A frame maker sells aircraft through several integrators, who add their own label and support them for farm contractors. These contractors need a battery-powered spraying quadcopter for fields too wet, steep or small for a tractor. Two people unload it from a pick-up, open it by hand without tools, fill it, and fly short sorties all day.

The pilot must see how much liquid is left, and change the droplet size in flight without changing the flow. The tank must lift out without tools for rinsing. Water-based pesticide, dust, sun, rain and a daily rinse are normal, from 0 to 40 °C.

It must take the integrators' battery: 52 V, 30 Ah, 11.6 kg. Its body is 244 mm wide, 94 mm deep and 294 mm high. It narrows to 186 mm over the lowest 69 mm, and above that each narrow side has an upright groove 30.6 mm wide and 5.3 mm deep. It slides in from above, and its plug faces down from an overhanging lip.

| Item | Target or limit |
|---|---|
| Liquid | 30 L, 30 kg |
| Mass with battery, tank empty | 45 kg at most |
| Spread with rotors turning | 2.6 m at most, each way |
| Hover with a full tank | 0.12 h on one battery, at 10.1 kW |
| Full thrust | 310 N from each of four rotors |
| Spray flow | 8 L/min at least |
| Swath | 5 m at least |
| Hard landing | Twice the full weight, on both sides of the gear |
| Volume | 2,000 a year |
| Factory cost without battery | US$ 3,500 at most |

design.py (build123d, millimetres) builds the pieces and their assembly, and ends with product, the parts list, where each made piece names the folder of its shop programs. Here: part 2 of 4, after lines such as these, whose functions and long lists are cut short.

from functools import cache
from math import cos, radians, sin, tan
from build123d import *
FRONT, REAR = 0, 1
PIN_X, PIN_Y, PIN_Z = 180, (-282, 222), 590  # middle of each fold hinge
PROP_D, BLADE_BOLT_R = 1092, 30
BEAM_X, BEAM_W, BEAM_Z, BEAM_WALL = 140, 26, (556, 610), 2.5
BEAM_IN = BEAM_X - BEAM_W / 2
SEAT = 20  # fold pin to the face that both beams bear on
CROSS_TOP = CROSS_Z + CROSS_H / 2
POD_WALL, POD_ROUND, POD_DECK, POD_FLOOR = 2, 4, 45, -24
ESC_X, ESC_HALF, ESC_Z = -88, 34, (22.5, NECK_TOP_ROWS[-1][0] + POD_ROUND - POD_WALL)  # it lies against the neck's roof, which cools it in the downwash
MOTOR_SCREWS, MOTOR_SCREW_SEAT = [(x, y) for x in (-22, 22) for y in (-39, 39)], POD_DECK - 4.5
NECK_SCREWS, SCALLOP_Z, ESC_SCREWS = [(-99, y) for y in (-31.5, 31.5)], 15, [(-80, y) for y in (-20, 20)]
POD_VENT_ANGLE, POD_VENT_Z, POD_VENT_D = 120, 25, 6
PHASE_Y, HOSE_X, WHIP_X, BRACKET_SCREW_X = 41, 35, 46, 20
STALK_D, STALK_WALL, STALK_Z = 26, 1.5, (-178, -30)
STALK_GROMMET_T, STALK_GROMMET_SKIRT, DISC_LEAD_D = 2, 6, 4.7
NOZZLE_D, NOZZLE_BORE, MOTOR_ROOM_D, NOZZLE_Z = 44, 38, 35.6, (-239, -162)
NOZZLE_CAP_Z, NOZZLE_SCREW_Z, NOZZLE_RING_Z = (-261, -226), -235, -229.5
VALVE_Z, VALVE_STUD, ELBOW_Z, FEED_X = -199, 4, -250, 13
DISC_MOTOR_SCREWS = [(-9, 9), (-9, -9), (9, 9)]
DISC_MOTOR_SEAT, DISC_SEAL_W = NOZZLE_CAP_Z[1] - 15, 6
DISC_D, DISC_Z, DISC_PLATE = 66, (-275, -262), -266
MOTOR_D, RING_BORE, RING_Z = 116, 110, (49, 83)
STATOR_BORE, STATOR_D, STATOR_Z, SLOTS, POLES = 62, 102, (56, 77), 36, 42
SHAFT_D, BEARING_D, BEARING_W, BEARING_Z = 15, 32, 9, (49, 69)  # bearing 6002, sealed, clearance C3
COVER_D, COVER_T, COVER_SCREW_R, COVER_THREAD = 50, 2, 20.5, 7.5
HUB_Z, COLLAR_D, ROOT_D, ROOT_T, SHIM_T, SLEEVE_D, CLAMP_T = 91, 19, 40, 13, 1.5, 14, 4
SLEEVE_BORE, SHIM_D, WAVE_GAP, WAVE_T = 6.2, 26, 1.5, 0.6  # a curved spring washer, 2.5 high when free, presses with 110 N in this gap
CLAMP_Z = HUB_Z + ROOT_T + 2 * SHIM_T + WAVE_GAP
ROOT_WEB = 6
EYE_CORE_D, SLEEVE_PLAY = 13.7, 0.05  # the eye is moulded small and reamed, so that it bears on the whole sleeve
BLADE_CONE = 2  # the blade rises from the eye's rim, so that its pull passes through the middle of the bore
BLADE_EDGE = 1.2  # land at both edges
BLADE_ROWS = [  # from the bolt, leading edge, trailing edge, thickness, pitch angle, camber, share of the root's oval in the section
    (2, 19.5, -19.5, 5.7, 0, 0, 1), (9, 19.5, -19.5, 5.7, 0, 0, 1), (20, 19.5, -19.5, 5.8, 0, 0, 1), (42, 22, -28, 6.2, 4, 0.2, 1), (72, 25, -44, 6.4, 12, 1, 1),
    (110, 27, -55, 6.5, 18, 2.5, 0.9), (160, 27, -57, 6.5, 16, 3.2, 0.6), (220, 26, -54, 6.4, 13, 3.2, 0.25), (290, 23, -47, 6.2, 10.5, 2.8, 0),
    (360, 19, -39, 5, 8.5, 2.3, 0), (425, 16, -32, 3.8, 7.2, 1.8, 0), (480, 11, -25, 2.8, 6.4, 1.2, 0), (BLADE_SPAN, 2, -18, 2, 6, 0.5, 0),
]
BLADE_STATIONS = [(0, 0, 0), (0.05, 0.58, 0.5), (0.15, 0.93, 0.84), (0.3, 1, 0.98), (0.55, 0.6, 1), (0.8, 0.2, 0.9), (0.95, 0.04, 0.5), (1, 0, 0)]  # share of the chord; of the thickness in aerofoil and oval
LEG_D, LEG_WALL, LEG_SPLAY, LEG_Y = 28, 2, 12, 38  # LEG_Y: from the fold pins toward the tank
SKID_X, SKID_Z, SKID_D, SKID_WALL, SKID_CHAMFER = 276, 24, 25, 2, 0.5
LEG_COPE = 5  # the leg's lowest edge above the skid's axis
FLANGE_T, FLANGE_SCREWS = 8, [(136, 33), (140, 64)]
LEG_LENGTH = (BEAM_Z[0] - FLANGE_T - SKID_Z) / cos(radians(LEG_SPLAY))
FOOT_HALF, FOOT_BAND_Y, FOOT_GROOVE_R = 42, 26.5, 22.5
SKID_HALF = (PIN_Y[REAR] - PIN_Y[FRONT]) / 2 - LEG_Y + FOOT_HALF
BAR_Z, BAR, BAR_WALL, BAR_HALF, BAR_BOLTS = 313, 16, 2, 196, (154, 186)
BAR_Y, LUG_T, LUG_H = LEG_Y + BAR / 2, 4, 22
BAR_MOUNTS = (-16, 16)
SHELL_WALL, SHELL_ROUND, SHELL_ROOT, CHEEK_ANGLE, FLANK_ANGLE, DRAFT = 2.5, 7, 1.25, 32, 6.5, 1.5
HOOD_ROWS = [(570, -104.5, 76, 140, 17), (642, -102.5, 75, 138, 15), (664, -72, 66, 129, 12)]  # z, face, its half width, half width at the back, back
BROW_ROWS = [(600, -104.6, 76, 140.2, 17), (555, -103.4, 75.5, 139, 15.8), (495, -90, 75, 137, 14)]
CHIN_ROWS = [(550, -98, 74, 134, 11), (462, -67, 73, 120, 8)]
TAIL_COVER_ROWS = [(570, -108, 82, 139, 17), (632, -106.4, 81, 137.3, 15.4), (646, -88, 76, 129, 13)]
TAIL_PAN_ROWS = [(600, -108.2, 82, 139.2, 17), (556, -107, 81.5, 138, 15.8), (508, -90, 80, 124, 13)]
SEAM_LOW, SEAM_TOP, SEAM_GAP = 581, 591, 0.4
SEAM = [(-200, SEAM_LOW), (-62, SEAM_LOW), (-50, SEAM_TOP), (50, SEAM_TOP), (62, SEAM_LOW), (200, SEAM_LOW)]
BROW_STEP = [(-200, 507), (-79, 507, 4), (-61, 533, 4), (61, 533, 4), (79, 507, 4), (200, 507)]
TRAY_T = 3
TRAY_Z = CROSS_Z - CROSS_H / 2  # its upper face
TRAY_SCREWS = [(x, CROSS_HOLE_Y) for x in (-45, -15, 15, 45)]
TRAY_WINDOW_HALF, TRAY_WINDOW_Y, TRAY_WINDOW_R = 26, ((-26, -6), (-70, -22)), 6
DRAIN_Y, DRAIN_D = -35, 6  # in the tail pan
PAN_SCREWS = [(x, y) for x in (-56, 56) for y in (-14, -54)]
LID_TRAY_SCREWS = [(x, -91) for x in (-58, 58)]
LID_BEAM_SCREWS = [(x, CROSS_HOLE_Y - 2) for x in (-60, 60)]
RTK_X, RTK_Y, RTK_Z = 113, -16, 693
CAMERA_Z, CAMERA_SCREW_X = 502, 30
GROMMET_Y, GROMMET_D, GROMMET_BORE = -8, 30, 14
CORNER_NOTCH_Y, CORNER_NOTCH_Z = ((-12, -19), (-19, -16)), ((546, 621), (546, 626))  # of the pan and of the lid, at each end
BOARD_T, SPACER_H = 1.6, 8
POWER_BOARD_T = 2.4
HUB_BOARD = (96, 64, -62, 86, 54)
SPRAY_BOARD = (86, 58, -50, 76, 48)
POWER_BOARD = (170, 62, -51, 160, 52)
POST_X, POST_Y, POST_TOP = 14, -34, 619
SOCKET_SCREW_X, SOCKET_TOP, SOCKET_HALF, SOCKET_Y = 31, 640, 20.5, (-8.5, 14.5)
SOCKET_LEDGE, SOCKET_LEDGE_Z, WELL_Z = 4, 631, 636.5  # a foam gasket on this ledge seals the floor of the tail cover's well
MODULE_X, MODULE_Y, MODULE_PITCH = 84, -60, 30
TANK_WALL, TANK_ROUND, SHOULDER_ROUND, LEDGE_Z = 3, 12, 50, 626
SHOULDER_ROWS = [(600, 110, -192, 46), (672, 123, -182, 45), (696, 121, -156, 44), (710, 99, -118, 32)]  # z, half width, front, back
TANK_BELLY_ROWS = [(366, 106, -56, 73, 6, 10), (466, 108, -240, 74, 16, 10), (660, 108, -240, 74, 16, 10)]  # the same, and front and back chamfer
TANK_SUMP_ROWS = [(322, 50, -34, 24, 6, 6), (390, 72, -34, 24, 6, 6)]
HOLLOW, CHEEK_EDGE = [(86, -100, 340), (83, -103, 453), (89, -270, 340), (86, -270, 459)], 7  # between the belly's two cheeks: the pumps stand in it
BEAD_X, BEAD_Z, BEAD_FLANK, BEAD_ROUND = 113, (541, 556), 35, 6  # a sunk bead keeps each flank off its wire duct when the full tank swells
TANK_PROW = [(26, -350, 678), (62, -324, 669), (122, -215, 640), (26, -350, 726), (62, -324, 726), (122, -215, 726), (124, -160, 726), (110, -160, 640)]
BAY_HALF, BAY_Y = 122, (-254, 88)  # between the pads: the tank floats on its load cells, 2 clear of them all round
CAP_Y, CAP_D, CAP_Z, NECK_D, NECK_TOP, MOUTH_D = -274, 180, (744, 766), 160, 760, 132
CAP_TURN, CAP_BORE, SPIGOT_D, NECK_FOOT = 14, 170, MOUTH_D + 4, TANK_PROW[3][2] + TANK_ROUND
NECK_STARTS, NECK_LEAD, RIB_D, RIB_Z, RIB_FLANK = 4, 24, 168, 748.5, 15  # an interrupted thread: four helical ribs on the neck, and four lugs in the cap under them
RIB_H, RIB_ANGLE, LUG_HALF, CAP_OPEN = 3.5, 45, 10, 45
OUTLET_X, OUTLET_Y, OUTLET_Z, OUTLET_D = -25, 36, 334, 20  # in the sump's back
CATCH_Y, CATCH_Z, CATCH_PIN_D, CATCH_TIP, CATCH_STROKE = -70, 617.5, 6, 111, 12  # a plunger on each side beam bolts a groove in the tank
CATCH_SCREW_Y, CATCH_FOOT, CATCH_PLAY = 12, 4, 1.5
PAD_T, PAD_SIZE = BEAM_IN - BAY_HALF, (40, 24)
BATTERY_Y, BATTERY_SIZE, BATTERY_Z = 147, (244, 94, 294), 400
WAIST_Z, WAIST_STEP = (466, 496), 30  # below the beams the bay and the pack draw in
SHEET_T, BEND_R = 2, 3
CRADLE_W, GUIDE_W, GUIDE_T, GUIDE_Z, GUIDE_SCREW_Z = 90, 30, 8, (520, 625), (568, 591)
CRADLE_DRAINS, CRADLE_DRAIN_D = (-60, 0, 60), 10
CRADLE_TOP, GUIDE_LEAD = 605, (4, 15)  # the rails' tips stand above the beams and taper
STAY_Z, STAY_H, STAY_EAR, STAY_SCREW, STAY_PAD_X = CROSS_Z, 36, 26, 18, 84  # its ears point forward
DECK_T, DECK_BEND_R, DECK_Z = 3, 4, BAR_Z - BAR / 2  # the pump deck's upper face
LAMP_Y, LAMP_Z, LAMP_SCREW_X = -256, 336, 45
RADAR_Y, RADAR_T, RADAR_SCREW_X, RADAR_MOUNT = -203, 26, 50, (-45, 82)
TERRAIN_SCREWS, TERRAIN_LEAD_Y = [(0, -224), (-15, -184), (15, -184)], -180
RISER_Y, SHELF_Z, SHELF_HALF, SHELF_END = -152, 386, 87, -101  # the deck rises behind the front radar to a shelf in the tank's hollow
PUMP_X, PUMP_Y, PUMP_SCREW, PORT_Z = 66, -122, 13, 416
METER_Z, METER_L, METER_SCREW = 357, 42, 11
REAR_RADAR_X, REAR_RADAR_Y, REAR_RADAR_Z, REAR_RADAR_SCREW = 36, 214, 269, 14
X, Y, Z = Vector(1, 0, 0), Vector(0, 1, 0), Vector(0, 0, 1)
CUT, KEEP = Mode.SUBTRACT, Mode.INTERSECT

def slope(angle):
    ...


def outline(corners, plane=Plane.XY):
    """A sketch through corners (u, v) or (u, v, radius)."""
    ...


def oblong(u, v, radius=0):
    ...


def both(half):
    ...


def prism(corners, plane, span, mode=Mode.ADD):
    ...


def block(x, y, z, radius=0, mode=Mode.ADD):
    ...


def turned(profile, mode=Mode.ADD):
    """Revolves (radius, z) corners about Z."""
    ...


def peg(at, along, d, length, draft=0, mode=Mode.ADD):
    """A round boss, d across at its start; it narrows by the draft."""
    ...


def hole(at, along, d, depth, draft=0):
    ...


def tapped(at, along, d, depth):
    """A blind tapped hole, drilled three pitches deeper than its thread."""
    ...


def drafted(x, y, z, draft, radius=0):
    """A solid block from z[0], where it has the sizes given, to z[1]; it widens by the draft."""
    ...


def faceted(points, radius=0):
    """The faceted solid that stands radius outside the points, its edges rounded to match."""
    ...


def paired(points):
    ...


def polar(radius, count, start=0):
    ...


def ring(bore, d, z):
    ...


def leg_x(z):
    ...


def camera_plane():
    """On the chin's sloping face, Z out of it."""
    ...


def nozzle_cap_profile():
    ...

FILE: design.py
def make_nozzle_cap():
    """Carries the disc motor and the lower bearing, and leads the liquid on to the disc."""
    outside, inside = nozzle_cap_profile()
    low, top = NOZZLE_CAP_Z
    with BuildPart() as cap:
        turned(outside + inside)
        for x, y in DISC_MOTOR_SCREWS:
            hole((x, y, low), Z, 3.4, top - low)
            hole((x, y, low), Z, 6, DISC_MOTOR_SEAT - low)
        for way in (Y, -Y):
            tapped(way * NOZZLE_BORE / 2 + Z * NOZZLE_SCREW_Z, -way, 3, 6.5)
        hole((FEED_X, 0, low), Z, 3.5, ELBOW_Z - low)
        tapped((20.5, 0, ELBOW_Z), -X, 6, 7)
    return cap.part


def make_spray_disc():
    (low, top), r, plate = DISC_Z, DISC_D / 2, DISC_PLATE
    with BuildPart() as disc:
        turned([
            (0, top), (4.9, top), (5, plate, 1), (r - 0.1, plate), (r, plate - 2), (27.2, plate - 2, 1), (27, low), (25.6, low), (25.4, plate - 2, 1),
            (5, plate - 2, 1), (4.8, low), (0, low),
        ])
        with PolarLocations(0, 24):  # vanes
            add(drafted((19, r - 0.6), both(0.5), (top - 1, plate), 2))
        with BuildPart(mode=CUT):  # for the shaft and its flat
            peg((0, 0, low + 2), Z, 5, top - low, -0.6)
            add(drafted((2, 4), both(3), (low + 2, top + 2), -0.6), mode=CUT)
        hole((0, 0, low), Z, 3.3, 2)
    return disc.part


# Motor and propeller


def motor_base_profile():
    """Outside from the top down, and inside from the bottom up"""
    top, seat, hub = BEARING_Z[1] + BEARING_W, BEARING_D / 2 + 0.01, STATOR_BORE / 2 - 0.02  # seats H7, with retaining compound
    outside = [(hub - 0.8, top), (hub, top - 0.8), (hub, STATOR_Z[0]), (hub + 2, STATOR_Z[0]), (hub + 2, POD_DECK + 8), (51.5, POD_DECK + 8), (52, POD_DECK + 7.5), (52, POD_DECK + 0.5), (51.5, POD_DECK)]
    low_seat = [(seat + 0.5, POD_DECK), (seat, POD_DECK + 0.5), (seat, BEARING_Z[0] + BEARING_W), (seat - 2, BEARING_Z[0] + BEARING_W)]
    return outside, low_seat + [(seat - 2, BEARING_Z[1]), (seat, BEARING_Z[1]), (seat, top - 0.5), (seat + 0.5, top)]


BASE_POCKETS, BASE_POCKET_D, BASE_POCKET_DEPTH = polar(23.5, 9, 20), 10, 22
COVER_SCREWS = polar(COVER_SCREW_R, 3)
PHASE_HOLE_D = 15


def make_motor_base():
    outside, inside = motor_base_profile()
    with BuildPart() as base:
        turned(outside + inside)
        for x, y in MOTOR_SCREWS:
            hole((x, y, POD_DECK), Z, 5, 8)
        for x, y in COVER_SCREWS:
            tapped((x, y, POD_DECK), Z, 3, COVER_THREAD)
        for x, y in BASE_POCKETS:
            hole((x, y, outside[0][1]), -Z, BASE_POCKET_D, BASE_POCKET_DEPTH)
        hole((0, PHASE_Y, POD_DECK), Z, PHASE_HOLE_D, 8)
    return base.part


def motor_bell_profile():
    """Upper side from the bore outward, and under side from the rim inward."""
    r, spigot, rim, bore, foot = MOTOR_D / 2, RING_BORE / 2 - 0.02, RING_Z[1], SHAFT_D / 2, BEARING_Z[1] + BEARING_W
    upper = [(bore, HUB_Z), (38, HUB_Z), (39.5, rim + 4), (r - 2, rim + 4), (r, rim + 2), (r, rim)]
    return upper, [(spigot, rim), (spigot, rim - 2), (spigot - 0.5, rim - 2.5), (10, rim - 2.5), (10, foot), (bore, foot)]


BELL_VENTS, BELL_VENT_D = polar(46.5, 16), 13
BELL_HOLES, BELL_HOLE_D = [p for p in polar(25, 6) if abs(p[1]) > 1], 18


def make_motor_bell():
    upper, under = motor_bell_profile()
    with BuildPart() as bell:
        turned(upper + under)
        for places, d in ((BELL_VENTS, BELL_VENT_D), (BELL_HOLES, BELL_HOLE_D), (polar(BLADE_BOLT_R, 2), 6)):  # vents
            for x, y in places:
                hole((x, y, HUB_Z), -Z, d, 15)
    return bell.part


CLIP_T, CLIP_GROOVE, PILOT_D = 1, 14.3, 12  # circlip DIN 471


def motor_shaft_profile():
    """From the lower end up: clip groove, journals, press seat, collar and the clamp plate's pilot."""
    journal, seat, low, clip = SHAFT_D / 2 + 0.005, SHAFT_D / 2 + 0.02, POD_DECK + 0.6, BEARING_Z[0]  # journals m5
    foot, top = BEARING_Z[1] + BEARING_W, CLAMP_Z + CLAMP_T
    return [
        (journal - 0.5, low), (journal, low + 0.5), (journal, clip - CLIP_T - 0.05), (CLIP_GROOVE / 2, clip - CLIP_T - 0.05), (CLIP_GROOVE / 2, clip), (journal, clip),
        (journal, foot + 0.5), (seat, foot + 1), (seat, HUB_Z), (COLLAR_D / 2, HUB_Z), (COLLAR_D / 2, CLAMP_Z),
        (PILOT_D / 2 - 0.1, CLAMP_Z), (PILOT_D / 2 - 0.1, top - 0.5), (PILOT_D / 2 - 0.6, top),
    ]


def make_motor_shaft():
    profile = motor_shaft_profile()
    with BuildPart() as shaft:
        turned([(0, profile[0][1]), *profile, (0, profile[-1][1])])
    return shaft.part


SPACER_BORE, SPACER_D, SPACER_L = SHAFT_D + 0.2, 19, BEARING_Z[1] - BEARING_Z[0] - BEARING_W


def make_bearing_spacer():
    """Between the inner rings: the shaft is pressed in against an anvil under the lower one, and no force crosses the balls"""
    return ring(SPACER_BORE, SPACER_D, both(SPACER_L / 2))


def make_bearing_cover():
    """Shuts the lower bearing, and pilots the motor in the pod"""
    with BuildPart() as cover:
        peg((0, 0, 0), Z, COVER_D, COVER_T)
        for x, y in COVER_SCREWS:
            hole((x, y, 0), Z, 3.4, COVER_T)
    return cover.part


def make_clamp_plate():
    with BuildPart() as plate:
        with BuildSketch():
            SlotCenterToCenter(2 * BLADE_BOLT_R, SHIM_D)
            Circle(PILOT_D / 2, mode=CUT)
            with PolarLocations(BLADE_BOLT_R, 2):
                Circle(3.2, mode=CUT)
        extrude(amount=CLAMP_T)
    return plate.part


def make_blade_sleeve():
    return ring(SLEEVE_BORE, SLEEVE_D - SLEEVE_PLAY, both((CLAMP_Z - HUB_Z) / 2))


def blade_section(row, hand):
    span, lead, trail, thick, pitch, camber, root = row
    rise = max(span - ROOT_D / 2, 0) * slope(BLADE_CONE)

    def skin(way):
        for along, aerofoil, oval in BLADE_STATIONS:
            y, full = lead + (trail - lead) * along, aerofoil + (oval - aerofoil) * root
            yield (span, hand * y, rise + y * slope(pitch) + 4 * camber * along * (1 - along) + way * (BLADE_EDGE + (thick - BLADE_EDGE) * full) / 2)

    upper, lower = list(skin(1)), list(skin(-1))
    with BuildLine() as section:
        Spline(*upper)
        Line(upper[-1], lower[-1])
        Spline(*lower[::-1])
        Line(lower[0], upper[0])
    return Face(section.wire())


def make_blade(hand, reamed=True):
    """Half of a 43 x 14 inch folding propeller, about its bolt."""
    with BuildPart() as blade:
        loft([blade_section(row, hand) for row in BLADE_ROWS])
        r, bore = ROOT_D / 2, SLEEVE_D / 2
        upper = [(r - 0.1, ROOT_WEB / 2), (bore + 3.4, ROOT_WEB / 2), (bore + 3.3, ROOT_T / 2), (EYE_CORE_D / 2, ROOT_T / 2)]  # the washers bear on a hub
        turned([(u, -v) for u, v in upper[::-1]] + [(r, 0)] + upper)
        rim = [(r - 0.1, ROOT_WEB / 2), (r - 0.2, ROOT_WEB - 0.1), (r - 3.2, ROOT_WEB - 0.1), (r - 3.3, ROOT_WEB / 2)]  # stiffens the loaded side of the eye
        for way in (1, -1):
            revolve(outline([(u, way * v) for u, v in rim], Plane.XZ.rotated((0, 0, 55))), Axis.Z, 250)
        for way in (Z, -Z):
            hole((0, 0, 0), way, EYE_CORE_D, ROOT_T, -0.6)
        if reamed:
            hole((0, 0, ROOT_T), -Z, SLEEVE_D, 2 * ROOT_T)
        prism([(0.5 - r, 0), (0.7 - r, 8), (-r - 1, 8), (-r - 1, -8), (0.7 - r, -8)], Plane.XZ, both(r), CUT)  # a land for the gate
    return blade.part


# Landing gear


def make_leg():
    """Along z from the skid's axis: coped to the skid, and mitred to lie flat under its flange."""
    with BuildPart() as leg:
        turned(oblong((LEG_D / 2 - LEG_WALL, LEG_D / 2), (LEG_COPE, LEG_LENGTH + 10)))
        hole((0, -LEG_D, 0), Y, SKID_D, 2 * LEG_D)
        split(bisect_by=Plane((0, 0, LEG_LENGTH), z_dir=Z.rotate(Axis.Y, LEG_SPLAY)), keep=Keep.BOTTOM)
    return leg.part


def make_skid():
    with BuildPart() as skid:
        add(ring(SKID_D - 2 * SKID_WALL, SKID_D, both(SKID_HALF)))
        chamfer(skid.edges().filter_by(GeomType.CIRCLE), SKID_CHAMFER)
    return skid.part


def make_leg_flange():
    """About the leg's upper end; it is turned over for the other hand."""
    x0 = leg_x(BEAM_Z[0] - FLANGE_T)
    near, inner = SEAT + 1.5 - LEG_Y, BEAM_IN - x0
    with BuildPart() as flange:
        prism([(inner, near + 3, 3), (-14, near + 3, 6), (-5, near, 10), (17, near, 15), (17, 14, 10), (-10, 35, 6), (inner, 35, 3)], Plane.XY, both(FLANGE_T / 2))
        for x, y in FLANGE_SCREWS:
            hole((x - x0, y - LEG_Y, -FLANGE_T), Z, 5.5, 2 * FLANGE_T)
        hole((0, 0, -FLANGE_T), Z, 6, 2 * FLANGE_T)  # vents the leg for welding
    return flange.part


def make_leg_lug():
    """Welded to the leg; the crossbar is bolted to it."""
    edge = lambda z: leg_x(BAR_Z + z) - LEG_D / 2 / cos(radians(LEG_SPLAY))
    half, start = LUG_H / 2, BAR_BOLTS[0] - 12
    with BuildPart() as lug:
        prism([(start, -half, 3), (edge(-half), -half), (edge(half), half), (start, half, 3)], Plane.XY, both(LUG_T / 2))
        for x in BAR_BOLTS:
            hole((x, 0, -LUG_T), Z, 5.5, 2 * LUG_T)
    return lug.part


def make_crossbar():
    with BuildPart() as bar:
        Box(2 * BAR_HALF, BAR, BAR)
        Box(2 * BAR_HALF, BAR - 2 * BAR_WALL, BAR - 2 * BAR_WALL, mode=CUT)
        for x, y, z in paired([(x, -BAR, 0) for x in BAR_BOLTS]):
            hole((x, y, z), Y, 5.5, 2 * BAR)
        for x in BAR_MOUNTS:
            hole((x, 0, -BAR), Z, 5.5, 2 * BAR)
    return bar.part


def foot_room():
    """Skid, leg and their weld inside a foot: the skid lies along z, the leg along x."""
    with BuildPart() as room:
        r = SKID_D / 2
        turned([(0, -90), (r, -90), (r, -35), (18, -33), (18, 33), (r, 35), (r, 90), (0, 90)])
        peg((0, 0, 0), X, LEG_D, 90)
    return room.part


def make_foot_half():
    r, groove = SKID_Z, FOOT_BAND_Y
    half = [(0, FOOT_HALF), (r - 6, FOOT_HALF - 0.5), (r, FOOT_HALF - 7), (r, groove + 3.5), (FOOT_GROOVE_R, groove + 2.5), (FOOT_GROOVE_R, groove - 2.5), (r, groove - 3.5)]
    with BuildPart() as foot:
        turned(half + [(u, -v) for u, v in half[::-1]])
        peg((0, 0, 0), X, LEG_D + 10, 30, 5)
        add(foot_room(), mode=CUT)
        split(bisect_by=Plane.XZ, keep=Keep.BOTTOM)
    return foot.part


# Nose and tail


def shell_body(rows, wall=0):
    """A faceted body with a flat face, two cheeks and two flanks; with wall, the room in it."""
    points = []
    for z, face, cheek, half, back in rows:
        x = (half - (back - face + cheek * slope(CHEEK_ANGLE)) * slope(FLANK_ANGLE)) / (1 - slope(CHEEK_ANGLE) * slope(FLANK_ANGLE))
        points += [(cheek, face, z), (x, face + (x - cheek) * slope(CHEEK_ANGLE), z), (half, back, z)]
    return faceted(paired(points), SHELL_ROUND - wall)


def beyond(line, way, shift=0):
    """All that lies above (+1) or below (-1) a line of the front view."""
    with BuildPart() as side:
        prism([(x, z + shift, *radius) for x, z, *radius in line] + [(x, z + 300 * way) for x, z in (line[-1], line[0])], Plane.XZ, both(200))
    return side.part


def lid_openings(end):
    """What the hood or the tail cover is cut back by: its seam, and notches for cross beam and corners."""
    start, front, top = 100, CORNER_NOTCH_Y[end][1], CORNER_NOTCH_Z[end][1]
    cuts = [cut - lid_feet() for cut in (beyond(SEAM, -1, SEAM_GAP), drafted(both(160), (-4, 40), (CROSS_TOP + 1, 560), 3))]
    cuts += [drafted(sorted((side * start, side * 165)), (front, 42), (top, 560), 3) for side in (1, -1)]
    return cuts


def lid_feet():
    """The lower ends of the screw towers, which stand on the tray and on the cross beam."""
    with BuildPart() as feet:
        for at in LID_TOWERS:
            peg(at, Z, 13.5, 60, -DRAFT)
    return feet.part


def pan_openings(end):
    """What the nose or the tail pan is cut back by: its seam, and notches for cross beam, corners, harness and hose."""
    front, low, hose = CORNER_NOTCH_Y[end][0], CORNER_NOTCH_Z[end][0], (512, 524)[end]
    cuts = [beyond(SEAM, 1), drafted(both(160), (-3, 40), (TRAY_Z - TRAY_T - 1, 610), 3)]
    for side in (1, -1):
        cuts += [drafted(sorted((side * 100, side * 165)), (front, 42), (low, 610), 3), drafted(sorted((side * 88, side * 163)), (2, 41), (hose, 610), 3)]
    return cuts


def scoop(wall=0):
    """The hollow in the hood in which the tank's prow lies"""
    rim = [(x, y - PIN_Y[FRONT], z) for x, y, z in TANK_PROW[:3]]
    return faceted(paired(rim + [(x + 1.5, y - 2, z + 70) for x, y, z in rim]), TANK_ROUND + 2 + wall)


LID_TOWERS = [(x, y, TRAY_Z) for x, y in LID_TRAY_SCREWS] + [(x, y, CROSS_TOP) for x, y in LID_BEAM_SCREWS]
PAN_TOWERS = [(x, y, TRAY_Z - TRAY_T) for x, y in PAN_SCREWS]


def blend(part, radius=SHELL_ROOT):
    """Rounds the edges along which the last feature meets the rest."""
    fillet(part.edges(Select.NEW), radius)


def towers(room, places, way):
    """Leaves hollow screw towers standing in a shell's room."""
    for at in places:
        hole(at, way, 13.5, 130, -DRAFT)
        blend(room)


def screw_wells(places, way):
    with BuildPart() as well:
        turned([(0, 0), (1.85, 0), (1.8, SHELL_WALL), (4.5, SHELL_WALL, SHELL_ROOT), (4.5 + 130 * slope(DRAFT), SHELL_WALL + 130), (0, SHELL_WALL + 130)])
    add([Plane(at, z_dir=way) * well.part for at in places], mode=CUT)


def make_hood():
    with BuildPart() as room:
        add(shell_body(HOOD_ROWS, SHELL_WALL))
        for x in both(RTK_X):
            peg((x, RTK_Y, RTK_Z - SHELL_WALL), -Z, 24, 36, -4)
        fillet(room.edges().group_by(Axis.Z)[-1], SHELL_ROOT)
        add(scoop(SHELL_WALL), mode=CUT)
        blend(room)
        towers(room, LID_TOWERS, Z)
    with BuildPart() as hood:
        add(shell_body(HOOD_ROWS))
        for x in both(RTK_X):
            peg((x, RTK_Y, RTK_Z), -Z, 29, 36, -4)
            blend(hood)
            hole((x, RTK_Y, RTK_Z), -Z, 10.5, SHELL_WALL, -1)
        for cut in (scoop(), room.part, *lid_openings(FRONT)):
            add(cut, mode=CUT)
        screw_wells(LID_TOWERS, Z)
    return hood.part


def plug_well(wall=0):
    """The hollow in the tail cover that takes the pack's plug; it drains toward the battery"""
    return drafted(both(34 - SHELL_ROOT), (SOCKET_Y[0] - 3.5 + SHELL_ROOT, 41), (WELL_Z + SHELL_ROOT, 680), 3, SHELL_ROOT + wall)


def make_tail_cover():
    with BuildPart() as room:
        add(shell_body(TAIL_COVER_ROWS, SHELL_WALL))
        add(plug_well(SHELL_WALL), mode=CUT)
        blend(room)
        towers(room, LID_TOWERS, Z)
    with BuildPart() as cover:
        add(shell_body(TAIL_COVER_ROWS))
        window = drafted(both(SOCKET_HALF + 0.5), (SOCKET_Y[0] - 0.5, SOCKET_Y[1] + 0.5), (WELL_Z + 1, WELL_Z - 4), DRAFT)
        for cut in (room.part, plug_well(), window, *lid_openings(REAR)):
            add(cut, mode=CUT)
        screw_wells(LID_TOWERS, Z)
    return cover.part


def socket_outline(grow=0):
    return oblong(both(SOCKET_HALF + grow), (SOCKET_Y[0] - grow, SOCKET_Y[1] + grow), 2)


def make_socket_gasket():
    with BuildPart() as gasket:
        prism(socket_outline(SOCKET_LEDGE), Plane.XY, (0, GASKET_T))
        prism(socket_outline(), Plane.XY, (0, GASKET_T), CUT)
    return gasket.part


def nose_body(wall=0):
    """A brow that overhangs the chin along a stepped line."""
    with BuildPart() as body:
        add(shell_body(BROW_ROWS, wall))
        add(beyond([(x + (wall / 2 if x > 0 else -wall / 2), *rest) for x, *rest in BROW_STEP], -1, wall), mode=CUT)
        blend(body)
        add(shell_body(CHIN_ROWS, wall))
        blend(body)
    return body.part


NOSE_FLOOR = CHIN_ROWS[-1][0] - SHELL_ROUND
CAMERA_HOLES = [(0, 12), (CAMERA_SCREW_X, 3.4), (-CAMERA_SCREW_X, 3.4)]


def make_nose(drilled=True):
    with BuildPart() as room:
        add(nose_body(SHELL_WALL))
        towers(room, PAN_TOWERS, -Z)
    with BuildPart() as nose:
        add(nose_body())
        for cut in (room.part, *pan_openings(FRONT)):
            add(cut, mode=CUT)
        screw_wells(PAN_TOWERS, -Z)
        hole((0, GROMMET_Y, NOSE_FLOOR), Z, GROMMET_D, SHELL_WALL, -1)
        for x, d in CAMERA_HOLES if drilled else []:
            hole(camera_plane().from_local_coords((x, 0, 1)), -camera_plane().z_dir, d, SHELL_WALL + 2)
    return nose.part


def make_tail_pan():
    with BuildPart() as room:
        add(shell_body(TAIL_PAN_ROWS, SHELL_WALL))
        towers(room, PAN_TOWERS, -Z)
    with BuildPart() as pan:
        add(shell_body(TAIL_PAN_ROWS))
        for cut in (room.part, *pan_openings(REAR)):
            add(cut, mode=CUT)
        screw_wells(PAN_TOWERS, -Z)
        hole((0, DRAIN_Y, TAIL_PAN_ROWS[-1][0] - SHELL_ROUND), Z, DRAIN_D, SHELL_WALL, -1)
    return pan.part


def board_holes(board):
    *_, along, across = board
    return oblong(both(along / 2), both(across / 2))


def make_board(board, thickness, posts=()):
    length, width, middle, *_ = board
    with BuildPart() as bare:
        block(both(length / 2), both(width / 2), (0, thickness))
        for x, y in board_holes(board):
            hole((x, y, 0), Z, 3.2, thickness)
        for x in posts:
            hole((x, POST_Y - middle, 0), Z, 5.3, thickness)
    return bare.part


def make_hub_board():
    return make_board(HUB_BOARD, BOARD_T)


def make_spray_board():
    return make_board(SPRAY_BOARD, BOARD_T)


def make_power_board():
    return make_board(POWER_BOARD, POWER_BOARD_T, both(POST_X))


MODULE_SCREWS = [(x, MODULE_Y + y) for x in both(MODULE_X) for y in both(MODULE_PITCH / 2)]


def tray_threads(end):
    boards = ((HUB_BOARD, SPRAY_BOARD), (POWER_BOARD,))[end]
    return [(x, y, 3) for x, y in PAN_SCREWS + LID_TRAY_SCREWS] + [(x, y + board[2], 3) for board in boards for x, y in board_holes(board)]


def make_tray(end):
    """The electronics deck of nose or tail"""
    half = [(66, SEAT - 2, 3), (66, -34, 4), (106, -34, 4), (106, -82, 4), (74, -101, 4)] if end == FRONT else [(66, SEAT - 2, 3), (66, -19, 2), (87, -19, 3), (87, -86, 4), (68, -101, 4)]
    with BuildPart() as tray:
        prism(half + [(-x, y, r) for x, y, r in half[::-1]], Plane.XY, (0, TRAY_T))
        plain = [(x, y, 3.4) for x, y in TRAY_SCREWS + (MODULE_SCREWS if end == FRONT else [])]
        for x, y, d in plain + tray_threads(end):
            hole((x, y, 0), Z, d, TRAY_T)
        block(both(TRAY_WINDOW_HALF), TRAY_WINDOW_Y[end], (0, TRAY_T), TRAY_WINDOW_R, CUT)
    return tray.part


POWER_BOARD_TOP = TRAY_Z + SPACER_H + POWER_BOARD_T
POST_D, POST_H, POST_THREAD = 12, POST_TOP - POWER_BOARD_TOP, 11


def make_bus_post():
    """Carries the pack's current from the socket down to the power board"""
    with BuildPart() as post:
        peg((0, 0, 0), Z, POST_D, POST_H)
        chamfer(post.edges().filter_by(GeomType.CIRCLE), 0.4)
        tapped((0, 0, 0), Z, 5, POST_THREAD)
        tapped((0, 0, POST_H), -Z, 5, POST_THREAD)
    return post.part


# Tank


def tank_body(wall=0):
    """Shoulders, prow, belly with its hollow, and sump, as the mould has them; with wall, the room in them."""
    edge, sill, back = TANK_ROUND - wall, CATCH_Z - CATCH_PIN_D / 2 - CATCH_PLAY, CATCH_TIP - 4
    flare = (BEAM_IN - BEAD_X) * slope(BEAD_FLANK)

    def chamfered(rows):
        return faceted(paired([(x, y, z) for z, half, front, rear, a, b in rows for x, y in ((half - a, front), (half, front + a), (half, rear - b), (half - b, rear))]), edge)

    with BuildPart() as shoulders:
        add(faceted([(x, y, z) for z, half, *ends in SHOULDER_ROWS for x, y in oblong(both(half), ends)], SHOULDER_ROUND - wall))
        split(bisect_by=Plane.XY.offset(LEDGE_Z + wall))
        fillet(shoulders.faces().sort_by(Axis.Z)[0].edges(), edge)
    with BuildSketch() as grooves:  # for the catches, whose pins stand clear of the sill until the tank lifts
        add(outline([(BEAM_X, sill - 28), (BAY_HALF - 4, sill, 6), (back, sill, 4), (back, LEDGE_Z + 2, 4), (BAY_HALF, LEDGE_Z + 2, 4), (BEAM_X, LEDGE_Z - 4)]))
        add(outline([(BEAM_IN, BEAD_Z[0] - flare), *((BEAD_X, z, BEAD_ROUND) for z in BEAD_Z), (BEAM_IN, BEAD_Z[1] + flare)]))
        if wall:
            offset(amount=wall)
        mirror(about=Plane.YZ)
    with BuildPart() as body:
        add(chamfered(TANK_BELLY_ROWS))
        add(faceted(paired(HOLLOW), TANK_ROUND + wall), mode=CUT)
        fillet(body.edges(Select.NEW), CHEEK_EDGE - wall)
        add(chamfered(TANK_SUMP_ROWS))
        fillet(body.edges(Select.NEW), 2 * TANK_WALL + wall)
        add(shoulders.part)
        add(faceted(paired(TANK_PROW), edge))
        extrude(Plane.XZ * grooves.sketch, 300, dir=Y, both=True, mode=CUT)
    return body.part

def helical(sections):
    """A length of the filler's thread, through (angle, corners in radius and height)."""
    with BuildPart() as length:
        loft([outline([(r, z + NECK_LEAD * angle / 360) for r, z in corners], Plane.XZ.rotated((0, 0, angle))) for angle, corners in sections])
    return length.part


def flank_z(r):
    """Where the cap's lug bears under the middle of a rib."""
    return RIB_Z + (r - NECK_D / 2) * slope(RIB_FLANK)


def neck_ribs():
    """Each runs out into the neck at both ends, so that it leaves the mould."""
    def section(angle, r):
        lower = [(u, flank_z(u)) for u in (NECK_D / 2 - 1, r)]
        return angle, lower + [(u, 2 * RIB_Z + RIB_H - z) for u, z in lower[::-1]]

    with BuildPart() as rib:
        add(helical([section(angle, RIB_D / 2) for angle in range(-14, 15, 7)]))
        for way in (1, -1):
            add(helical([section(way * (14 + 4 * k), RIB_D / 2 - 2.2 * k) for k in range(3)]))
    return [Rot(Z=RIB_ANGLE + 360 * k / NECK_STARTS) * rib.part for k in range(NECK_STARTS)]


def make_tank():
    with BuildPart() as tank:
        add(tank_body())
        add(tank_body(TANK_WALL), mode=CUT)
        hole((0, CAP_Y, NECK_FOOT), -Z, SPIGOT_D, 10)
        hole((OUTLET_X, OUTLET_Y + 1, OUTLET_Z), -Y, OUTLET_D, 8)
    return tank.part


def make_filler_neck():
    """A double-walled ring, spin-welded to the tank; a spigot centres it in the mouth."""
    r, bore, roof = NECK_D / 2, MOUTH_D / 2, NECK_TOP - TANK_WALL
    channel = [(bore + TANK_WALL + 0.5, NECK_FOOT), (bore + TANK_WALL + 0.9, roof, 1.5), (r - TANK_WALL - 0.2, roof, 1.5), (r - TANK_WALL + 0.2, NECK_FOOT)]
    spigot = [(bore + 0.1, NECK_FOOT - TANK_WALL), (SPIGOT_D / 2 - 0.2, NECK_FOOT - TANK_WALL), (SPIGOT_D / 2, NECK_FOOT)]
    with BuildPart() as neck:
        turned([(bore, NECK_FOOT), *spigot, *channel, (r, NECK_FOOT), (r, NECK_TOP, 5), (bore + 0.4, NECK_TOP, 1)])
        add(neck_ribs())
    return neck.part


SCREEN_T, SCREEN_D, VENT_THREAD = 1.5, MOUTH_D + 8, 20
GASKET_T, GASKET_BORE, GASKET_D = 4, NECK_D - 12, CAP_BORE - 10
CAP_ROOF = NECK_TOP + 0.75 * GASKET_T  # the foam gasket is squeezed by 25% on the crest of the neck's rounded rim: about 80 N, and 3 N m to undo


def lug_places():
    return [Rot(Z=RIB_ANGLE - CAP_TURN + 360 * k / NECK_STARTS) for k in range(NECK_STARTS)]


def lug_windows():
    """Through the cap's roof, outside the gasket: the mould forms the lugs' upper flanks through them."""
    def sector(z, grow):
        inner, outer = NECK_D / 2 + 1.3 - grow, CAP_BORE / 2 + 0.3 + grow / 2
        with BuildSketch(Plane.XY.offset(z)) as window:
            Circle(outer)
            Circle(inner, mode=CUT)
            Polygon((0, 0), *((CAP_D, CAP_D * slope(a)) for a in both(LUG_HALF + grow)), align=None, mode=KEEP)
        return window.sketch

    with BuildPart() as window:
        loft([sector(CAP_Z[0], 0), sector(CAP_Z[1] + 1, 1.3)])
    return [place * window.part for place in lug_places()]


def make_cap():
    (low, top), r, bore = CAP_Z, CAP_D / 2, CAP_BORE / 2
    inner, outer = NECK_D / 2 - 1, bore + 2
    ramp = helical([(angle, [(inner, low - 2), (outer, low - 2), (outer, flank_z(outer)), (inner, flank_z(inner))]) for angle in range(-14, 15, 7)])
    with BuildPart() as cap:
        turned([(VENT_THREAD / 2 + 0.2, top), (r - 3, top), (r - 2.2, top - 0.8), (r - 1.8, low + 3), (r - 0.1, low + 2.5), (r, low), (bore + 0.2, low), (bore, CAP_ROOF), (VENT_THREAD / 2 + 0.25, CAP_ROOF)])
        add(ring(GASKET_BORE - 3, GASKET_BORE + 0.6, (NECK_TOP + 0.8, CAP_ROOF)))  # the gasket is stretched over it
        for place, window in zip(lug_places(), lug_windows()):
            add(window)
            add(window - place * ramp, mode=CUT)
        with PolarLocations(0, 4):  # grip lugs
            add(faceted([(x, y, top - 1) for x in (48, r - 4) for y in both(1.6)] + [(x, y, top + 11) for x in (60, r - 6) for y in both(1.1)]))
    return cap.part


SCREEN_FLOOR = NECK_TOP - 42


def make_fill_screen():
    """A basket that hangs in the filler"""
    r, top, low = MOUTH_D / 2 - 0.8, NECK_TOP + SCREEN_T, SCREEN_FLOOR
    with BuildPart() as screen:
        turned([(0, low), (r - 8, low), (r, NECK_TOP), (SCREEN_D / 2 - 0.1, NECK_TOP), (SCREEN_D / 2, top), (r - 1.2, top), (r - 9.2, low + SCREEN_T), (0, low + SCREEN_T)])
        with BuildSketch(Plane.XY.offset(low)):
            for radius, count in ((19, 12), (43, 30)):
                with PolarLocations(radius, count):
                    Rectangle(20, 1.5)
        extrude(amount=SCREEN_T, mode=CUT)
    return screen.part


def make_cap_gasket():
    return ring(GASKET_BORE, GASKET_D, (0, GASKET_T))


def make_tank_pad():
    with BuildPart() as pad:
        block(both(PAD_SIZE[0] / 2), both(PAD_SIZE[1] / 2), (0, PAD_T), 3)
    return pad.part


# Bent sheet


def channel_section(half, base, top, t=SHEET_T):
    """A bent U: half its outside width, the outside of its base, the ends of its legs."""
    right = [(half, base, BEND_R + t), (half, top), (half - t, top), (half - t, base + t, BEND_R)]
    return right + [(-u, *rest) for u, *rest in right[::-1]]


def make_battery_cradle():
    """A deep stirrup between the side beams, joggled in below them."""
    floor, waist, (low, high), outer, rise = BATTERY_Z - SHEET_T, BEAM_IN - WAIST_STEP, WAIST_Z, BEND_R + SHEET_T, SHEET_T * slope(22.5)
    outside = [(waist, floor, outer), (waist, low, BEND_R), (BEAM_IN, high, outer), (BEAM_IN, CRADLE_TOP)]
    inside = [(BEAM_IN - SHEET_T, CRADLE_TOP), (BEAM_IN - SHEET_T, high + rise, BEND_R), (waist - SHEET_T, low + rise, outer), (waist - SHEET_T, BATTERY_Z, BEND_R)]
    with BuildPart() as cradle:
        prism(outside + inside + [(-u, *rest) for u, *rest in (outside + inside)[::-1]], Plane.XZ, both(CRADLE_W / 2))
        for z in GUIDE_SCREW_Z:
            hole((-BEAM_IN, 0, z), X, 5.5, 2 * BEAM_IN)
        for x in CRADLE_DRAINS:
            hole((x, 0, floor), Z, CRADLE_DRAIN_D, SHEET_T)
    return cradle.part


def make_battery_guide():
    """A rail for the groove in the pack's side"""
    with BuildPart() as guide:
        (lead, length), (low, top), half = GUIDE_LEAD, GUIDE_Z, GUIDE_W / 2
        prism([(-half, low), (half, low), (half, top - length), (half - lead, top), (lead - half, top), (-half, top - length)], Plane.YZ, (-GUIDE_T, 0))
        prism([(-GUIDE_T, top - length), (lead - GUIDE_T, top), (-GUIDE_T, top)], Plane.XZ, both(half), CUT)
        for z in GUIDE_SCREW_Z:
            hole((-GUIDE_T, 0, z), X, 5.5, GUIDE_T)
            hole((-GUIDE_T, 0, z), X, 10.5, 4)
    return guide.part


def make_tank_stay():
    """Parts the tank's bay from the battery's"""
    with BuildPart() as stay:
        prism(channel_section(BEAM_IN, 0, STAY_EAR), Plane.XY, both(STAY_H / 2))
        hole((-BEAM_IN, STAY_SCREW, 0), X, 3.4, 2 * BEAM_IN)
    return stay.part


DECK_BAR_Y, REAR_BAR_Y = PIN_Y[FRONT] + BAR_Y, PIN_Y[REAR] - BAR_Y
DECK_HALF, DECK_LIP_TOP = 58, LAMP_Z + 10
PUMP_FEET = [(PUMP_SCREW, -PUMP_SCREW), (-PUMP_SCREW, PUMP_SCREW)]
PUMP_SCREWS = [(side * (PUMP_X + x), PUMP_Y + y) for side in (1, -1) for x, y in PUMP_FEET]
METER_SCREWS = [METER_Z + z for z in both(METER_SCREW)]
DECK_HOLES = [*((x, DECK_BAR_Y, 5.5) for x in BAR_MOUNTS), *((x, RADAR_Y, 4.5) for x in both(RADAR_SCREW_X)), *((x, y, 3.4) for x, y in TERRAIN_SCREWS), (0, TERRAIN_LEAD_Y, 12)]
SHELF_HOLES = [(0, PUMP_Y, 22), *((x, y, 4.5) for x, y in PUMP_SCREWS)]
RISER_WINDOWS, RISER_WINDOW_Z, RISER_WINDOW_R = ((-46, -20), (20, 46)), (320, 368), 10


def shelf_plan(front):
    half = [(DECK_HALF, front), (DECK_HALF, RISER_Y + 8, 2), (SHELF_HALF, RISER_Y + 8, 6), (SHELF_HALF, PUMP_Y, 10), (PUMP_X, SHELF_END, 10)]
    return half + [(-u, *rest) for u, *rest in half[::-1]]


def make_pump_deck():
    """Hangs under the front crossbar: it carries the radars, the light bar on its upturned lip, the flow meter on its riser and the pumps on its shelf."""
    low, lip, riser, under, outer = DECK_Z - DECK_T, LAMP_Y + DECK_T, RISER_Y - DECK_T, SHELF_Z - DECK_T, DECK_BEND_R + DECK_T
    below = [(SHELF_END, under), (RISER_Y, under, DECK_BEND_R), (RISER_Y, low, outer), (LAMP_Y, low, outer), (LAMP_Y, DECK_LIP_TOP)]
    above = [(lip, DECK_LIP_TOP), (lip, DECK_Z, DECK_BEND_R), (riser, DECK_Z, DECK_BEND_R), (riser, SHELF_Z, outer), (SHELF_END, SHELF_Z)]
    with BuildPart() as deck:
        prism(below + above, Plane.YZ, both(SHELF_HALF))
        prism(shelf_plan(LAMP_Y), Plane.XY, (low, SHELF_Z), KEEP)
        for holes, z in ((DECK_HOLES, low), (SHELF_HOLES, under)):
            for x, y, d in holes:
                hole((x, y, z), Z, d, DECK_T)
        for at in [(x, LAMP_Y, LAMP_Z) for x in both(LAMP_SCREW_X)] + [(0, riser, z) for z in METER_SCREWS]:
            hole(at, Y, 4.5, DECK_T)
        for x in RISER_WINDOWS:
            prism(oblong(x, RISER_WINDOW_Z, RISER_WINDOW_R), Plane.XZ, (-RISER_Y, -riser), CUT)
    return deck.part


RADAR_BRACKET_HALF, RADAR_BRACKET_FOOT = 22, REAR_RADAR_Z - 14


def radar_bracket_plan(reach):
    near, far = (REAR_RADAR_Y + y for y in both(RADAR_BRACKET_HALF))
    return [(-26, REAR_BAR_Y - 9, 3), (25, REAR_BAR_Y - 9, 3), (25, near, 2), (reach, near), (reach, far), (14, far, 6), (-26, REAR_BAR_Y + 12, 6)]


def make_radar_bracket():
    x, under, foot = REAR_RADAR_X, DECK_Z - DECK_T, RADAR_BRACKET_FOOT
    front_view = [(-26, DECK_Z), (x + DECK_T, DECK_Z, DECK_BEND_R + DECK_T), (x + DECK_T, foot), (x, foot), (x, under, DECK_BEND_R), (-26, under)]
    with BuildPart() as bracket:
        prism(radar_bracket_plan(x + DECK_T), Plane.XY, (foot, DECK_Z))
        prism(front_view, Plane.XZ, both(300), KEEP)
        for u in BAR_MOUNTS:
            hole((u, REAR_BAR_Y, DECK_Z), -Z, 5.5, DECK_T)
        for y in both(REAR_RADAR_SCREW):
            hole((x, REAR_RADAR_Y + y, REAR_RADAR_Z), X, 4.5, DECK_T)
    return bracket.part


# Standard parts


@cache
def make_screw(name):
    """ISO 4762 cap screws and ISO 7380 button screws."""
    standard, size = name.split(" M")
    d, length = (int(n) for n in size.split("x"))
    shank = [(0, -length), (0.38 * d, -length), (d / 2, 0.12 * d - length), (d / 2, 0)]
    if standard == "ISO4762":
        r, high, key = {3: 2.75, 4: 3.5, 5: 4.25}[d], d, {3: 2.5, 4: 3, 5: 4}[d]
        head = [(r, 0), (r, 0.9 * d), (r - 0.08 * d, d), (0, d)]
    else:
        r, high, key = {3: 2.85, 4: 3.8, 5: 4.75, 6: 5.25}[d], 0.55 * d, {3: 2, 4: 2.5, 5: 3, 6: 4}[d]
        head = [(r, 0), (r, 0.2 * high), (0.8 * r, 0.65 * high), (0.45 * r, high), (0, high)]
    with BuildPart() as screw:
        turned(shank + head)
        prism(polar(key / 2 / cos(radians(30)), 6), Plane.XY, (0.45 * high, high), CUT)
    return screw.part


@cache
def make_nut(d, flats, high, collar=0):
    with BuildPart() as nut:
        prism(polar(flats / 2 / cos(radians(30)), 6), Plane.XY, (0, high))
        if collar:
            peg((0, 0, high), Z, flats - 0.5, collar, 20)
        hole((0, 0, 0), Z, d, high + collar)
    return nut.part


def make_dowel(d, length):
    with BuildPart() as dowel:
        peg((0, 0, 0), Z, d, length)
        chamfer(dowel.edges().filter_by(GeomType.CIRCLE), d / 10)
    return dowel.part


def make_blade_spring():
    """Bowed across the blade, as fitted."""
    r, rise = SHIM_D / 2, WAVE_GAP - WAVE_T
    with BuildPart() as washer:
        with BuildSketch(Plane.YZ):
            bow = (r * r + rise * rise) / (2 * rise)
            with Locations((0, bow + WAVE_T)):
                Circle(bow + WAVE_T)
                Circle(bow, mode=CUT)
        extrude(amount=r + 1, both=True)
        turned(oblong((SLEEVE_D / 2 + 0.25, r), (-1, 2 * WAVE_GAP)), KEEP)
    return washer.part


def make_disc_seal():
    """Its lip faces the wet side."""
    with BuildPart() as seal:
        turned([(8.05, 0), (8.05, DISC_SEAL_W), (6.5, DISC_SEAL_W), (6.2, DISC_SEAL_W - 0.5), (3.2, DISC_SEAL_W - 0.5), (2.49, 1.5), (3.2, 0.6), (4.3, 0.6), (4.5, 4), (6.6, 4), (6.8, 0)])
    return seal.part


def make_pod_vent():
    r = POD_VENT_D / 2
    with BuildPart() as vent:
        turned([(0, -POD_WALL - 2), (r - 0.4, -POD_WALL - 2), (r + 0.5, -POD_WALL), (r, -POD_WALL), (r, 0), (r + 1.5, 0), (r + 1.2, 0.8), (r - 0.8, 0.8), (r - 1, -1.5), (0, -1.5)])
    return vent.part


def make_stalk_grommet():
    """Shuts the stalk's mouth round the disc motor's lead, so that what drains from the pod runs off outside the stalk"""
    r, bore, t, low = STALK_D / 2 - STALK_WALL + 0.15, DISC_LEAD_D / 2, STALK_GROMMET_T, -STALK_GROMMET_SKIRT
    with BuildPart() as grommet:
        turned([(bore, 0), (r - t, 0), (r - t, low), (r - 0.6, low), (r, low + t), (r, 0), (r + 1, 0), (r + 1, t, 1), (bore, t, 1)])
    return grommet.part


def make_seam_seal(end):
    """A rubber strip stuck inside the rim of hood or tail cover; its bead presses inside the pan"""
    rows = (HOOD_ROWS, TAIL_COVER_ROWS)[end]
    with BuildPart() as strip:
        add(shell_body(rows, SHELL_WALL - 0.35))
        add(beyond(SEAM, 1, -1), mode=CUT)
        add(shell_body(rows, SHELL_WALL))
        for cut in (shell_body(rows, SHELL_WALL + 2), beyond(SEAM, 1, 6), beyond(SEAM, -1, -4)):
            add(cut, mode=CUT)
        block(both(200), (min(CORNER_NOTCH_Y[end]) - 4, 60), (500, 700), mode=CUT)
    return strip.part


def make_circlip():
    with BuildPart() as clip:
        add(ring(CLIP_GROOVE, 19.4, (0, CLIP_T)))
        block((0, 12), both(1), (0, CLIP_T), mode=CUT)
    return clip.part


def make_o_ring():
    with BuildPart() as seal:
        Torus(18.5, 0.75)
    return seal.part


def make_foot_band():
    with BuildPart() as band:
        add(ring(2 * FOOT_GROOVE_R, 2 * FOOT_GROOVE_R + 2.4, both(2.4)))
        block((FOOT_GROOVE_R + 0.5, FOOT_GROOVE_R + 6), both(3.5), both(2.4))
    return band.part


MOUNT_H, MOUNT_FLOOR = 8, 2


def make_tie_mount():
    """A saddle; the bundle lies along x."""
    with BuildPart() as mount:
        block(both(8), both(5.5), (0, MOUNT_H), 1.5)
        block(both(2.7), both(6), (4.4, 6.2), mode=CUT)
        hole((0, 0, 0), Z, 4.3, MOUNT_FLOOR)
        hole((0, 0, MOUNT_FLOOR), Z, 8, MOUNT_H)
    return mount.part


def make_grommet():
    """Slit, so that it closes round the bundle after the plugs have passed the hole."""
    r, bore = GROMMET_D / 2, GROMMET_BORE / 2
    with BuildPart() as grommet:
        turned([(bore, -2, 1), (r + 3, -2), (r + 3, 0), (r, 0), (r, SHELL_WALL), (r + 3, SHELL_WALL), (r + 3, SHELL_WALL + 2), (bore, SHELL_WALL + 2, 1)])
        block(both(0.05), (-r - 4, 0), (-3, SHELL_WALL + 3), mode=CUT)
    return grommet.part


def make_edge_strip():
    """Lines the window where wires pass the nose tray"""
    def window(grow, z, mode=Mode.ADD):
        near, far = TRAY_WINDOW_Y[FRONT]
        block(both(TRAY_WINDOW_HALF + grow), (near - grow, far + grow), z, TRAY_WINDOW_R + grow, mode)

    with BuildPart() as strip:
        window(2.5, (-1, TRAY_T + 1))
        window(2.5, (0, TRAY_T), CUT)
        window(0, (0, TRAY_T))
        window(-1, (-1, TRAY_T + 1), CUT)
    return strip.part


# Bought units

COIL_END = 2.5


def make_stator():
    with BuildPart() as stator:
        add(ring(STATOR_BORE, STATOR_BORE + 9, STATOR_Z))
        with Locations((0, 0, sum(STATOR_Z) / 2)), PolarLocations(STATOR_D / 2 - 8.5, SLOTS):
            Box(17, 3, STATOR_Z[1] - STATOR_Z[0])
            Box(12, 6, STATOR_Z[1] - STATOR_Z[0] + 2 * COIL_END)
    return stator.part


def make_magnet_ring():
    with BuildPart() as rotor:
        add(ring(RING_BORE, MOTOR_D, RING_Z))
        with PolarLocations(RING_BORE / 2 - 1.5, POLES):
            with Locations((0, 0, sum(STATOR_Z) / 2)):
                Box(4, 6.4, STATOR_Z[1] - STATOR_Z[0] + 2)
    return rotor.part


BOOT_X, BOOT_Z, BULLET_Y, NOZZLE_SOCKET_Y, NOZZLE_SOCKET_Z, LOCK_SOCKET_Z = -54, 33, 10, -13, 34.3, 26.2
BULLETS = [(BOOT_X, BULLET_Y + y, BOOT_Z + z) for y, z in polar(4, 3)]


def make_speed_controller():
    """Potted in a plain case; its leads leave toward the motor"""
    low, top = ESC_Z
    with BuildPart() as esc:
        prism([(ESC_X, low), (BOOT_X, low), (BOOT_X, top - 13), (-72, top), (ESC_X, top)], Plane.XZ, both(ESC_HALF))
        chamfer(esc.edges().filter_by(Axis.X).group_by(Axis.Z)[0], 2)
        prism([(-ESC_HALF - 30, low), (ESC_HALF + 30, low), (ESC_HALF - 6, top), (6 - ESC_HALF, top)], Plane.YZ, (ESC_X, BOOT_X), KEEP)
        block((BOOT_X - 5, BOOT_X), (NOZZLE_SOCKET_Y - 3, NOZZLE_SOCKET_Y + 3), (NOZZLE_SOCKET_Z - 5, NOZZLE_SOCKET_Z + 5), mode=CUT)  # JST XH
        block((BOOT_X - 3, BOOT_X), (NOZZLE_SOCKET_Y - 2.7, NOZZLE_SOCKET_Y + 2.7), (LOCK_SOCKET_Z - 2.2, LOCK_SOCKET_Z + 2.2), mode=CUT)  # JST GH
        for at in BULLETS:
            hole(at, -X, 5.5, 10)
        for x, y in ESC_SCREWS:
            hole((x, y, top), -Z, 4, 8)
    return esc.part


DISC_MOTOR_TOP = NOZZLE_CAP_Z[1] + 34


def make_disc_motor():
    with BuildPart() as motor:
        peg((0, 0, DISC_MOTOR_TOP), -Z, 35, DISC_MOTOR_TOP - NOZZLE_CAP_Z[1])
        hole((0, 0, NOZZLE_CAP_Z[1]), Z, 5.06, 30.05)
        for x, y in DISC_MOTOR_SCREWS:
            hole((x, y, NOZZLE_CAP_Z[1]), Z, 3, 7)
    return motor.part


def make_disc_spindle():
    end = DISC_Z[0] + 2
    with BuildPart() as spindle:
        peg((0, 0, end), Z, 4.98, NOZZLE_CAP_Z[1] + 30 - end)  # 5 f7
        block((2, 3), both(3), (end, DISC_Z[1] + 0.5), mode=CUT)
        hole((0, 0, end), Z, 3, 8)
    return spindle.part


VALVE_PORTS, ELBOW_PORT = (VALVE_Z + 22, VALVE_Z - 18), ELBOW_Z + 14
HOSE_D, HOSE_BORE, BARB_L = 8, 5.5, 8


def barb(at, along):
    """A spigot for the feed hose, which goes on as the nozzle's cap slides into its case."""
    peg(at, along, HOSE_BORE, BARB_L / 2)
    peg(Vector(at) + along * BARB_L / 2, along, HOSE_BORE + 0.7, BARB_L / 2, 7)


def make_drip_valve():
    r = NOZZLE_D / 2
    with BuildPart() as valve:
        peg((r, 0, VALVE_Z), -X, VALVE_STUD, VALVE_STUD)
        peg((r, 0, VALVE_Z), X, 10, 18)
        peg((HOSE_X, 0, VALVE_PORTS[0]), -Z, 12, VALVE_PORTS[0] - VALVE_PORTS[1])
        peg((HOSE_X, 0, VALVE_PORTS[0]), -Z, 14, 16)  # push-in inlet
        barb((HOSE_X, 0, VALVE_PORTS[1]), -Z)
        peg((HOSE_X + 6.5, 0, VALVE_Z), X, 22, 9)
        peg((HOSE_X + 15.5, 0, VALVE_Z), X, 15, 5, 15)
        hole((HOSE_X, 0, VALVE_PORTS[0]), -Z, HOSE_D, 15)
        hole((HOSE_X, 0, VALVE_PORTS[0]), -Z, 3.8, 50)
    return valve.part


def make_feed_elbow():
    with BuildPart() as elbow:
        peg((15, 0, ELBOW_Z), X, 6, 5.5)
        peg((20.5, 0, ELBOW_Z), X, 9, HOSE_X - 20.5)
        peg((HOSE_X, 0, ELBOW_PORT), -Z, 11, 19.5)
        barb((HOSE_X, 0, ELBOW_PORT), Z)
        hole((HOSE_X, 0, ELBOW_PORT + BARB_L), -Z, 3.8, 16 + BARB_L)
        hole((HOSE_X, 0, ELBOW_Z), -X, 3.5, 20)
    return elbow.part


def make_whip():
    with BuildPart() as whip:
        turned([(0, 8), (3, 8), (3, 0), (5, 0), (4.5, -20), (3.2, -24), (2.8, -90, 1.5), (0, -90)])
    return whip.part


def make_rtk_antenna():
    with BuildPart() as antenna:
        turned([(0, -9), (5, -9), (5, 0), (14, 0), (13.5, 34, 4), (0, 34)])
    return antenna.part


def make_camera():
    """A bezel with a barrel and its lens, on the chin's face."""
    with BuildPart() as camera:
        block(both(36), both(22), (0, 8), 6)
        block(both(26), both(18), (4, 8), 3, CUT)
        peg((-24, 0, 15), X, 33, 48)
        block(both(30), both(30), (-5, 0), mode=CUT)
        peg((0, 0, 25), Z, 17, 8)
        hole((0, 0, 33), -Z, 12, 1.5, 45)
        for x in both(CAMERA_SCREW_X):
            hole((x, 0, 0), Z, 3, 7)
    return camera.part


MODULE_H, MODULE_SOCKET_Y, JACK_X, JACK_Y, JACK_H = 24, 6, 9, 17, 4


def make_module(fins):
    """The flight controller's finned case, or the radio's plain one"""
    with BuildPart() as module:
        block(both(19), both(23), (0, MODULE_H), 4)
        for x in range(-14, 15, 4) if fins else []:
            block((x - 1, x + 1), (-23, 0), (MODULE_H - 5, MODULE_H), mode=CUT)
        for y in both(MODULE_PITCH / 2):
            hole((0, y, 0), Z, 3, 7)
        block(both(5.9 if fins else 4.6), (MODULE_SOCKET_Y - 2.3, MODULE_SOCKET_Y + 2.3), (MODULE_H - 3, MODULE_H), mode=CUT)  # JST GH socket
        for x in both(JACK_X):  # SMA jacks
            peg((x, JACK_Y, MODULE_H), Z, 6.35, JACK_H)
    return module.part


def make_light_bar():
    with BuildPart() as lamp:
        prism([(0, -19, 3), (0, 19, 3), (-28, 19, 12), (-28, -19, 8)], Plane.YZ, both(113))
        for x in ((-108, -40), (40, 108)):
            prism(oblong(x, (-11, -1), 3), Plane.XZ, (25.5, 30), CUT)
        prism(oblong(both(34), (-15, 3), 2), Plane.XZ, (20, 30))
        for x in (-24, -8, 8, 24):
            hole((x, -30, -6), Y, 12, 2, 45)
        for x in both(LAMP_SCREW_X):
            hole((x, 0, 0), -Y, 4, 9)
    return lamp.part


def make_front_radar():
    with BuildPart() as radar:
        block(both(71), both(RADAR_T / 2), (0, 116), 6)
        hole((RADAR_MOUNT[0], RADAR_T / 2, RADAR_MOUNT[1]), -Y, 4, 9)
        prism(oblong(both(62), (8, 110), 4), Plane.XZ, (12, 14), CUT)
        for x in both(RADAR_SCREW_X):
            hole((x, 0, 0), Z, 4, 9)
    return radar.part


def make_terrain_radar():
    with BuildPart() as radar:
        turned([(0, 0), (30, 0), (30, -9), (27, -11), (26.5, -60, 4), (0, -60)])
        for x, y in TERRAIN_SCREWS:
            hole((x, y - RADAR_Y, 0), -Z, 3, 7)
        peg((0, TERRAIN_LEAD_Y - RADAR_Y, 0), Z, 8, 10)  # the lead's gland
    return radar.part


def make_rear_radar():
    """Along z from its mounting face."""
    with BuildPart() as radar:
        turned([(0, 0), (29, 0, 2), (29, 13), (26.5, 15), (25, 70, 8), (0, 70)])
        for y in both(REAR_RADAR_SCREW):
            hole((0, y, 0), Z, 4, 9)
    return radar.part


PUMP_R, PUMP_H, PUMP_NIPPLE, SUCTION_ARM = 25, 72, 38, 25
SUCTION_D, SUCTION_BORE, SUCTION_FITTING_D, PUSH_IN = 12, 8, 20, 18
PORT_D, PORT_L, PORT_BORE = 16, 8, 10  # the suction side's fittings: M16 x 1.5
IMPELLER_R, IMPELLER_Z, PUMP_CAM = 13, (23, 37), 1  # 1.4 cm3 a turn
BRANCHES, BRANCH_ARM, BRANCH_DIP = (20.5, 7.5), 18, 15  # from the pump's port to the front and the rear arm's outlet


def make_pump():
    """Two like ports, toward -x and -y, and it runs either way. Rubber vanes sweep an eccentric chamber, so it displaces air as well as liquid"""
    port, (low, high) = Z * (PORT_Z - SHELF_Z), IMPELLER_Z
    with BuildPart() as pump:
        turned([(0, 0), (22, 0), (22, 16), (PUMP_R, 18), (PUMP_R, 60), (21, 62), (21, PUMP_H, 3), (0, PUMP_H)])
        for way in (-X, -Y):
            peg(port, way, SUCTION_FITTING_D - 1, PUMP_NIPPLE)
        for way in (-X, -Y):
            hole(port, way, SUCTION_BORE, PUMP_NIPPLE)
            hole(port + way * PUMP_NIPPLE, -way, SUCTION_D, PUSH_IN)
        hole((0, 0, 12), Z, 6.06, 54)
        hole((*polar(PUMP_CAM, 1, 45)[0], low), Z, 2 * (IMPELLER_R + PUMP_CAM) + 0.2, high - low)
        for x, y in PUMP_FEET:
            hole((x, y, 0), Z, 4, 9)
    return pump.part


def make_impeller():
    """All vanes are drawn as short as the cam bends them"""
    with BuildPart() as impeller:
        peg((0, 0, 12.05), Z, 6, 53.9)
        peg((0, 0, IMPELLER_Z[0] + 0.1), Z, 14, IMPELLER_Z[1] - IMPELLER_Z[0] - 0.2)
        with Locations((0, 0, sum(IMPELLER_Z) / 2)), PolarLocations(IMPELLER_R - 4, 6):
            Box(8, 2, IMPELLER_Z[1] - IMPELLER_Z[0] - 0.2)
    return impeller.part
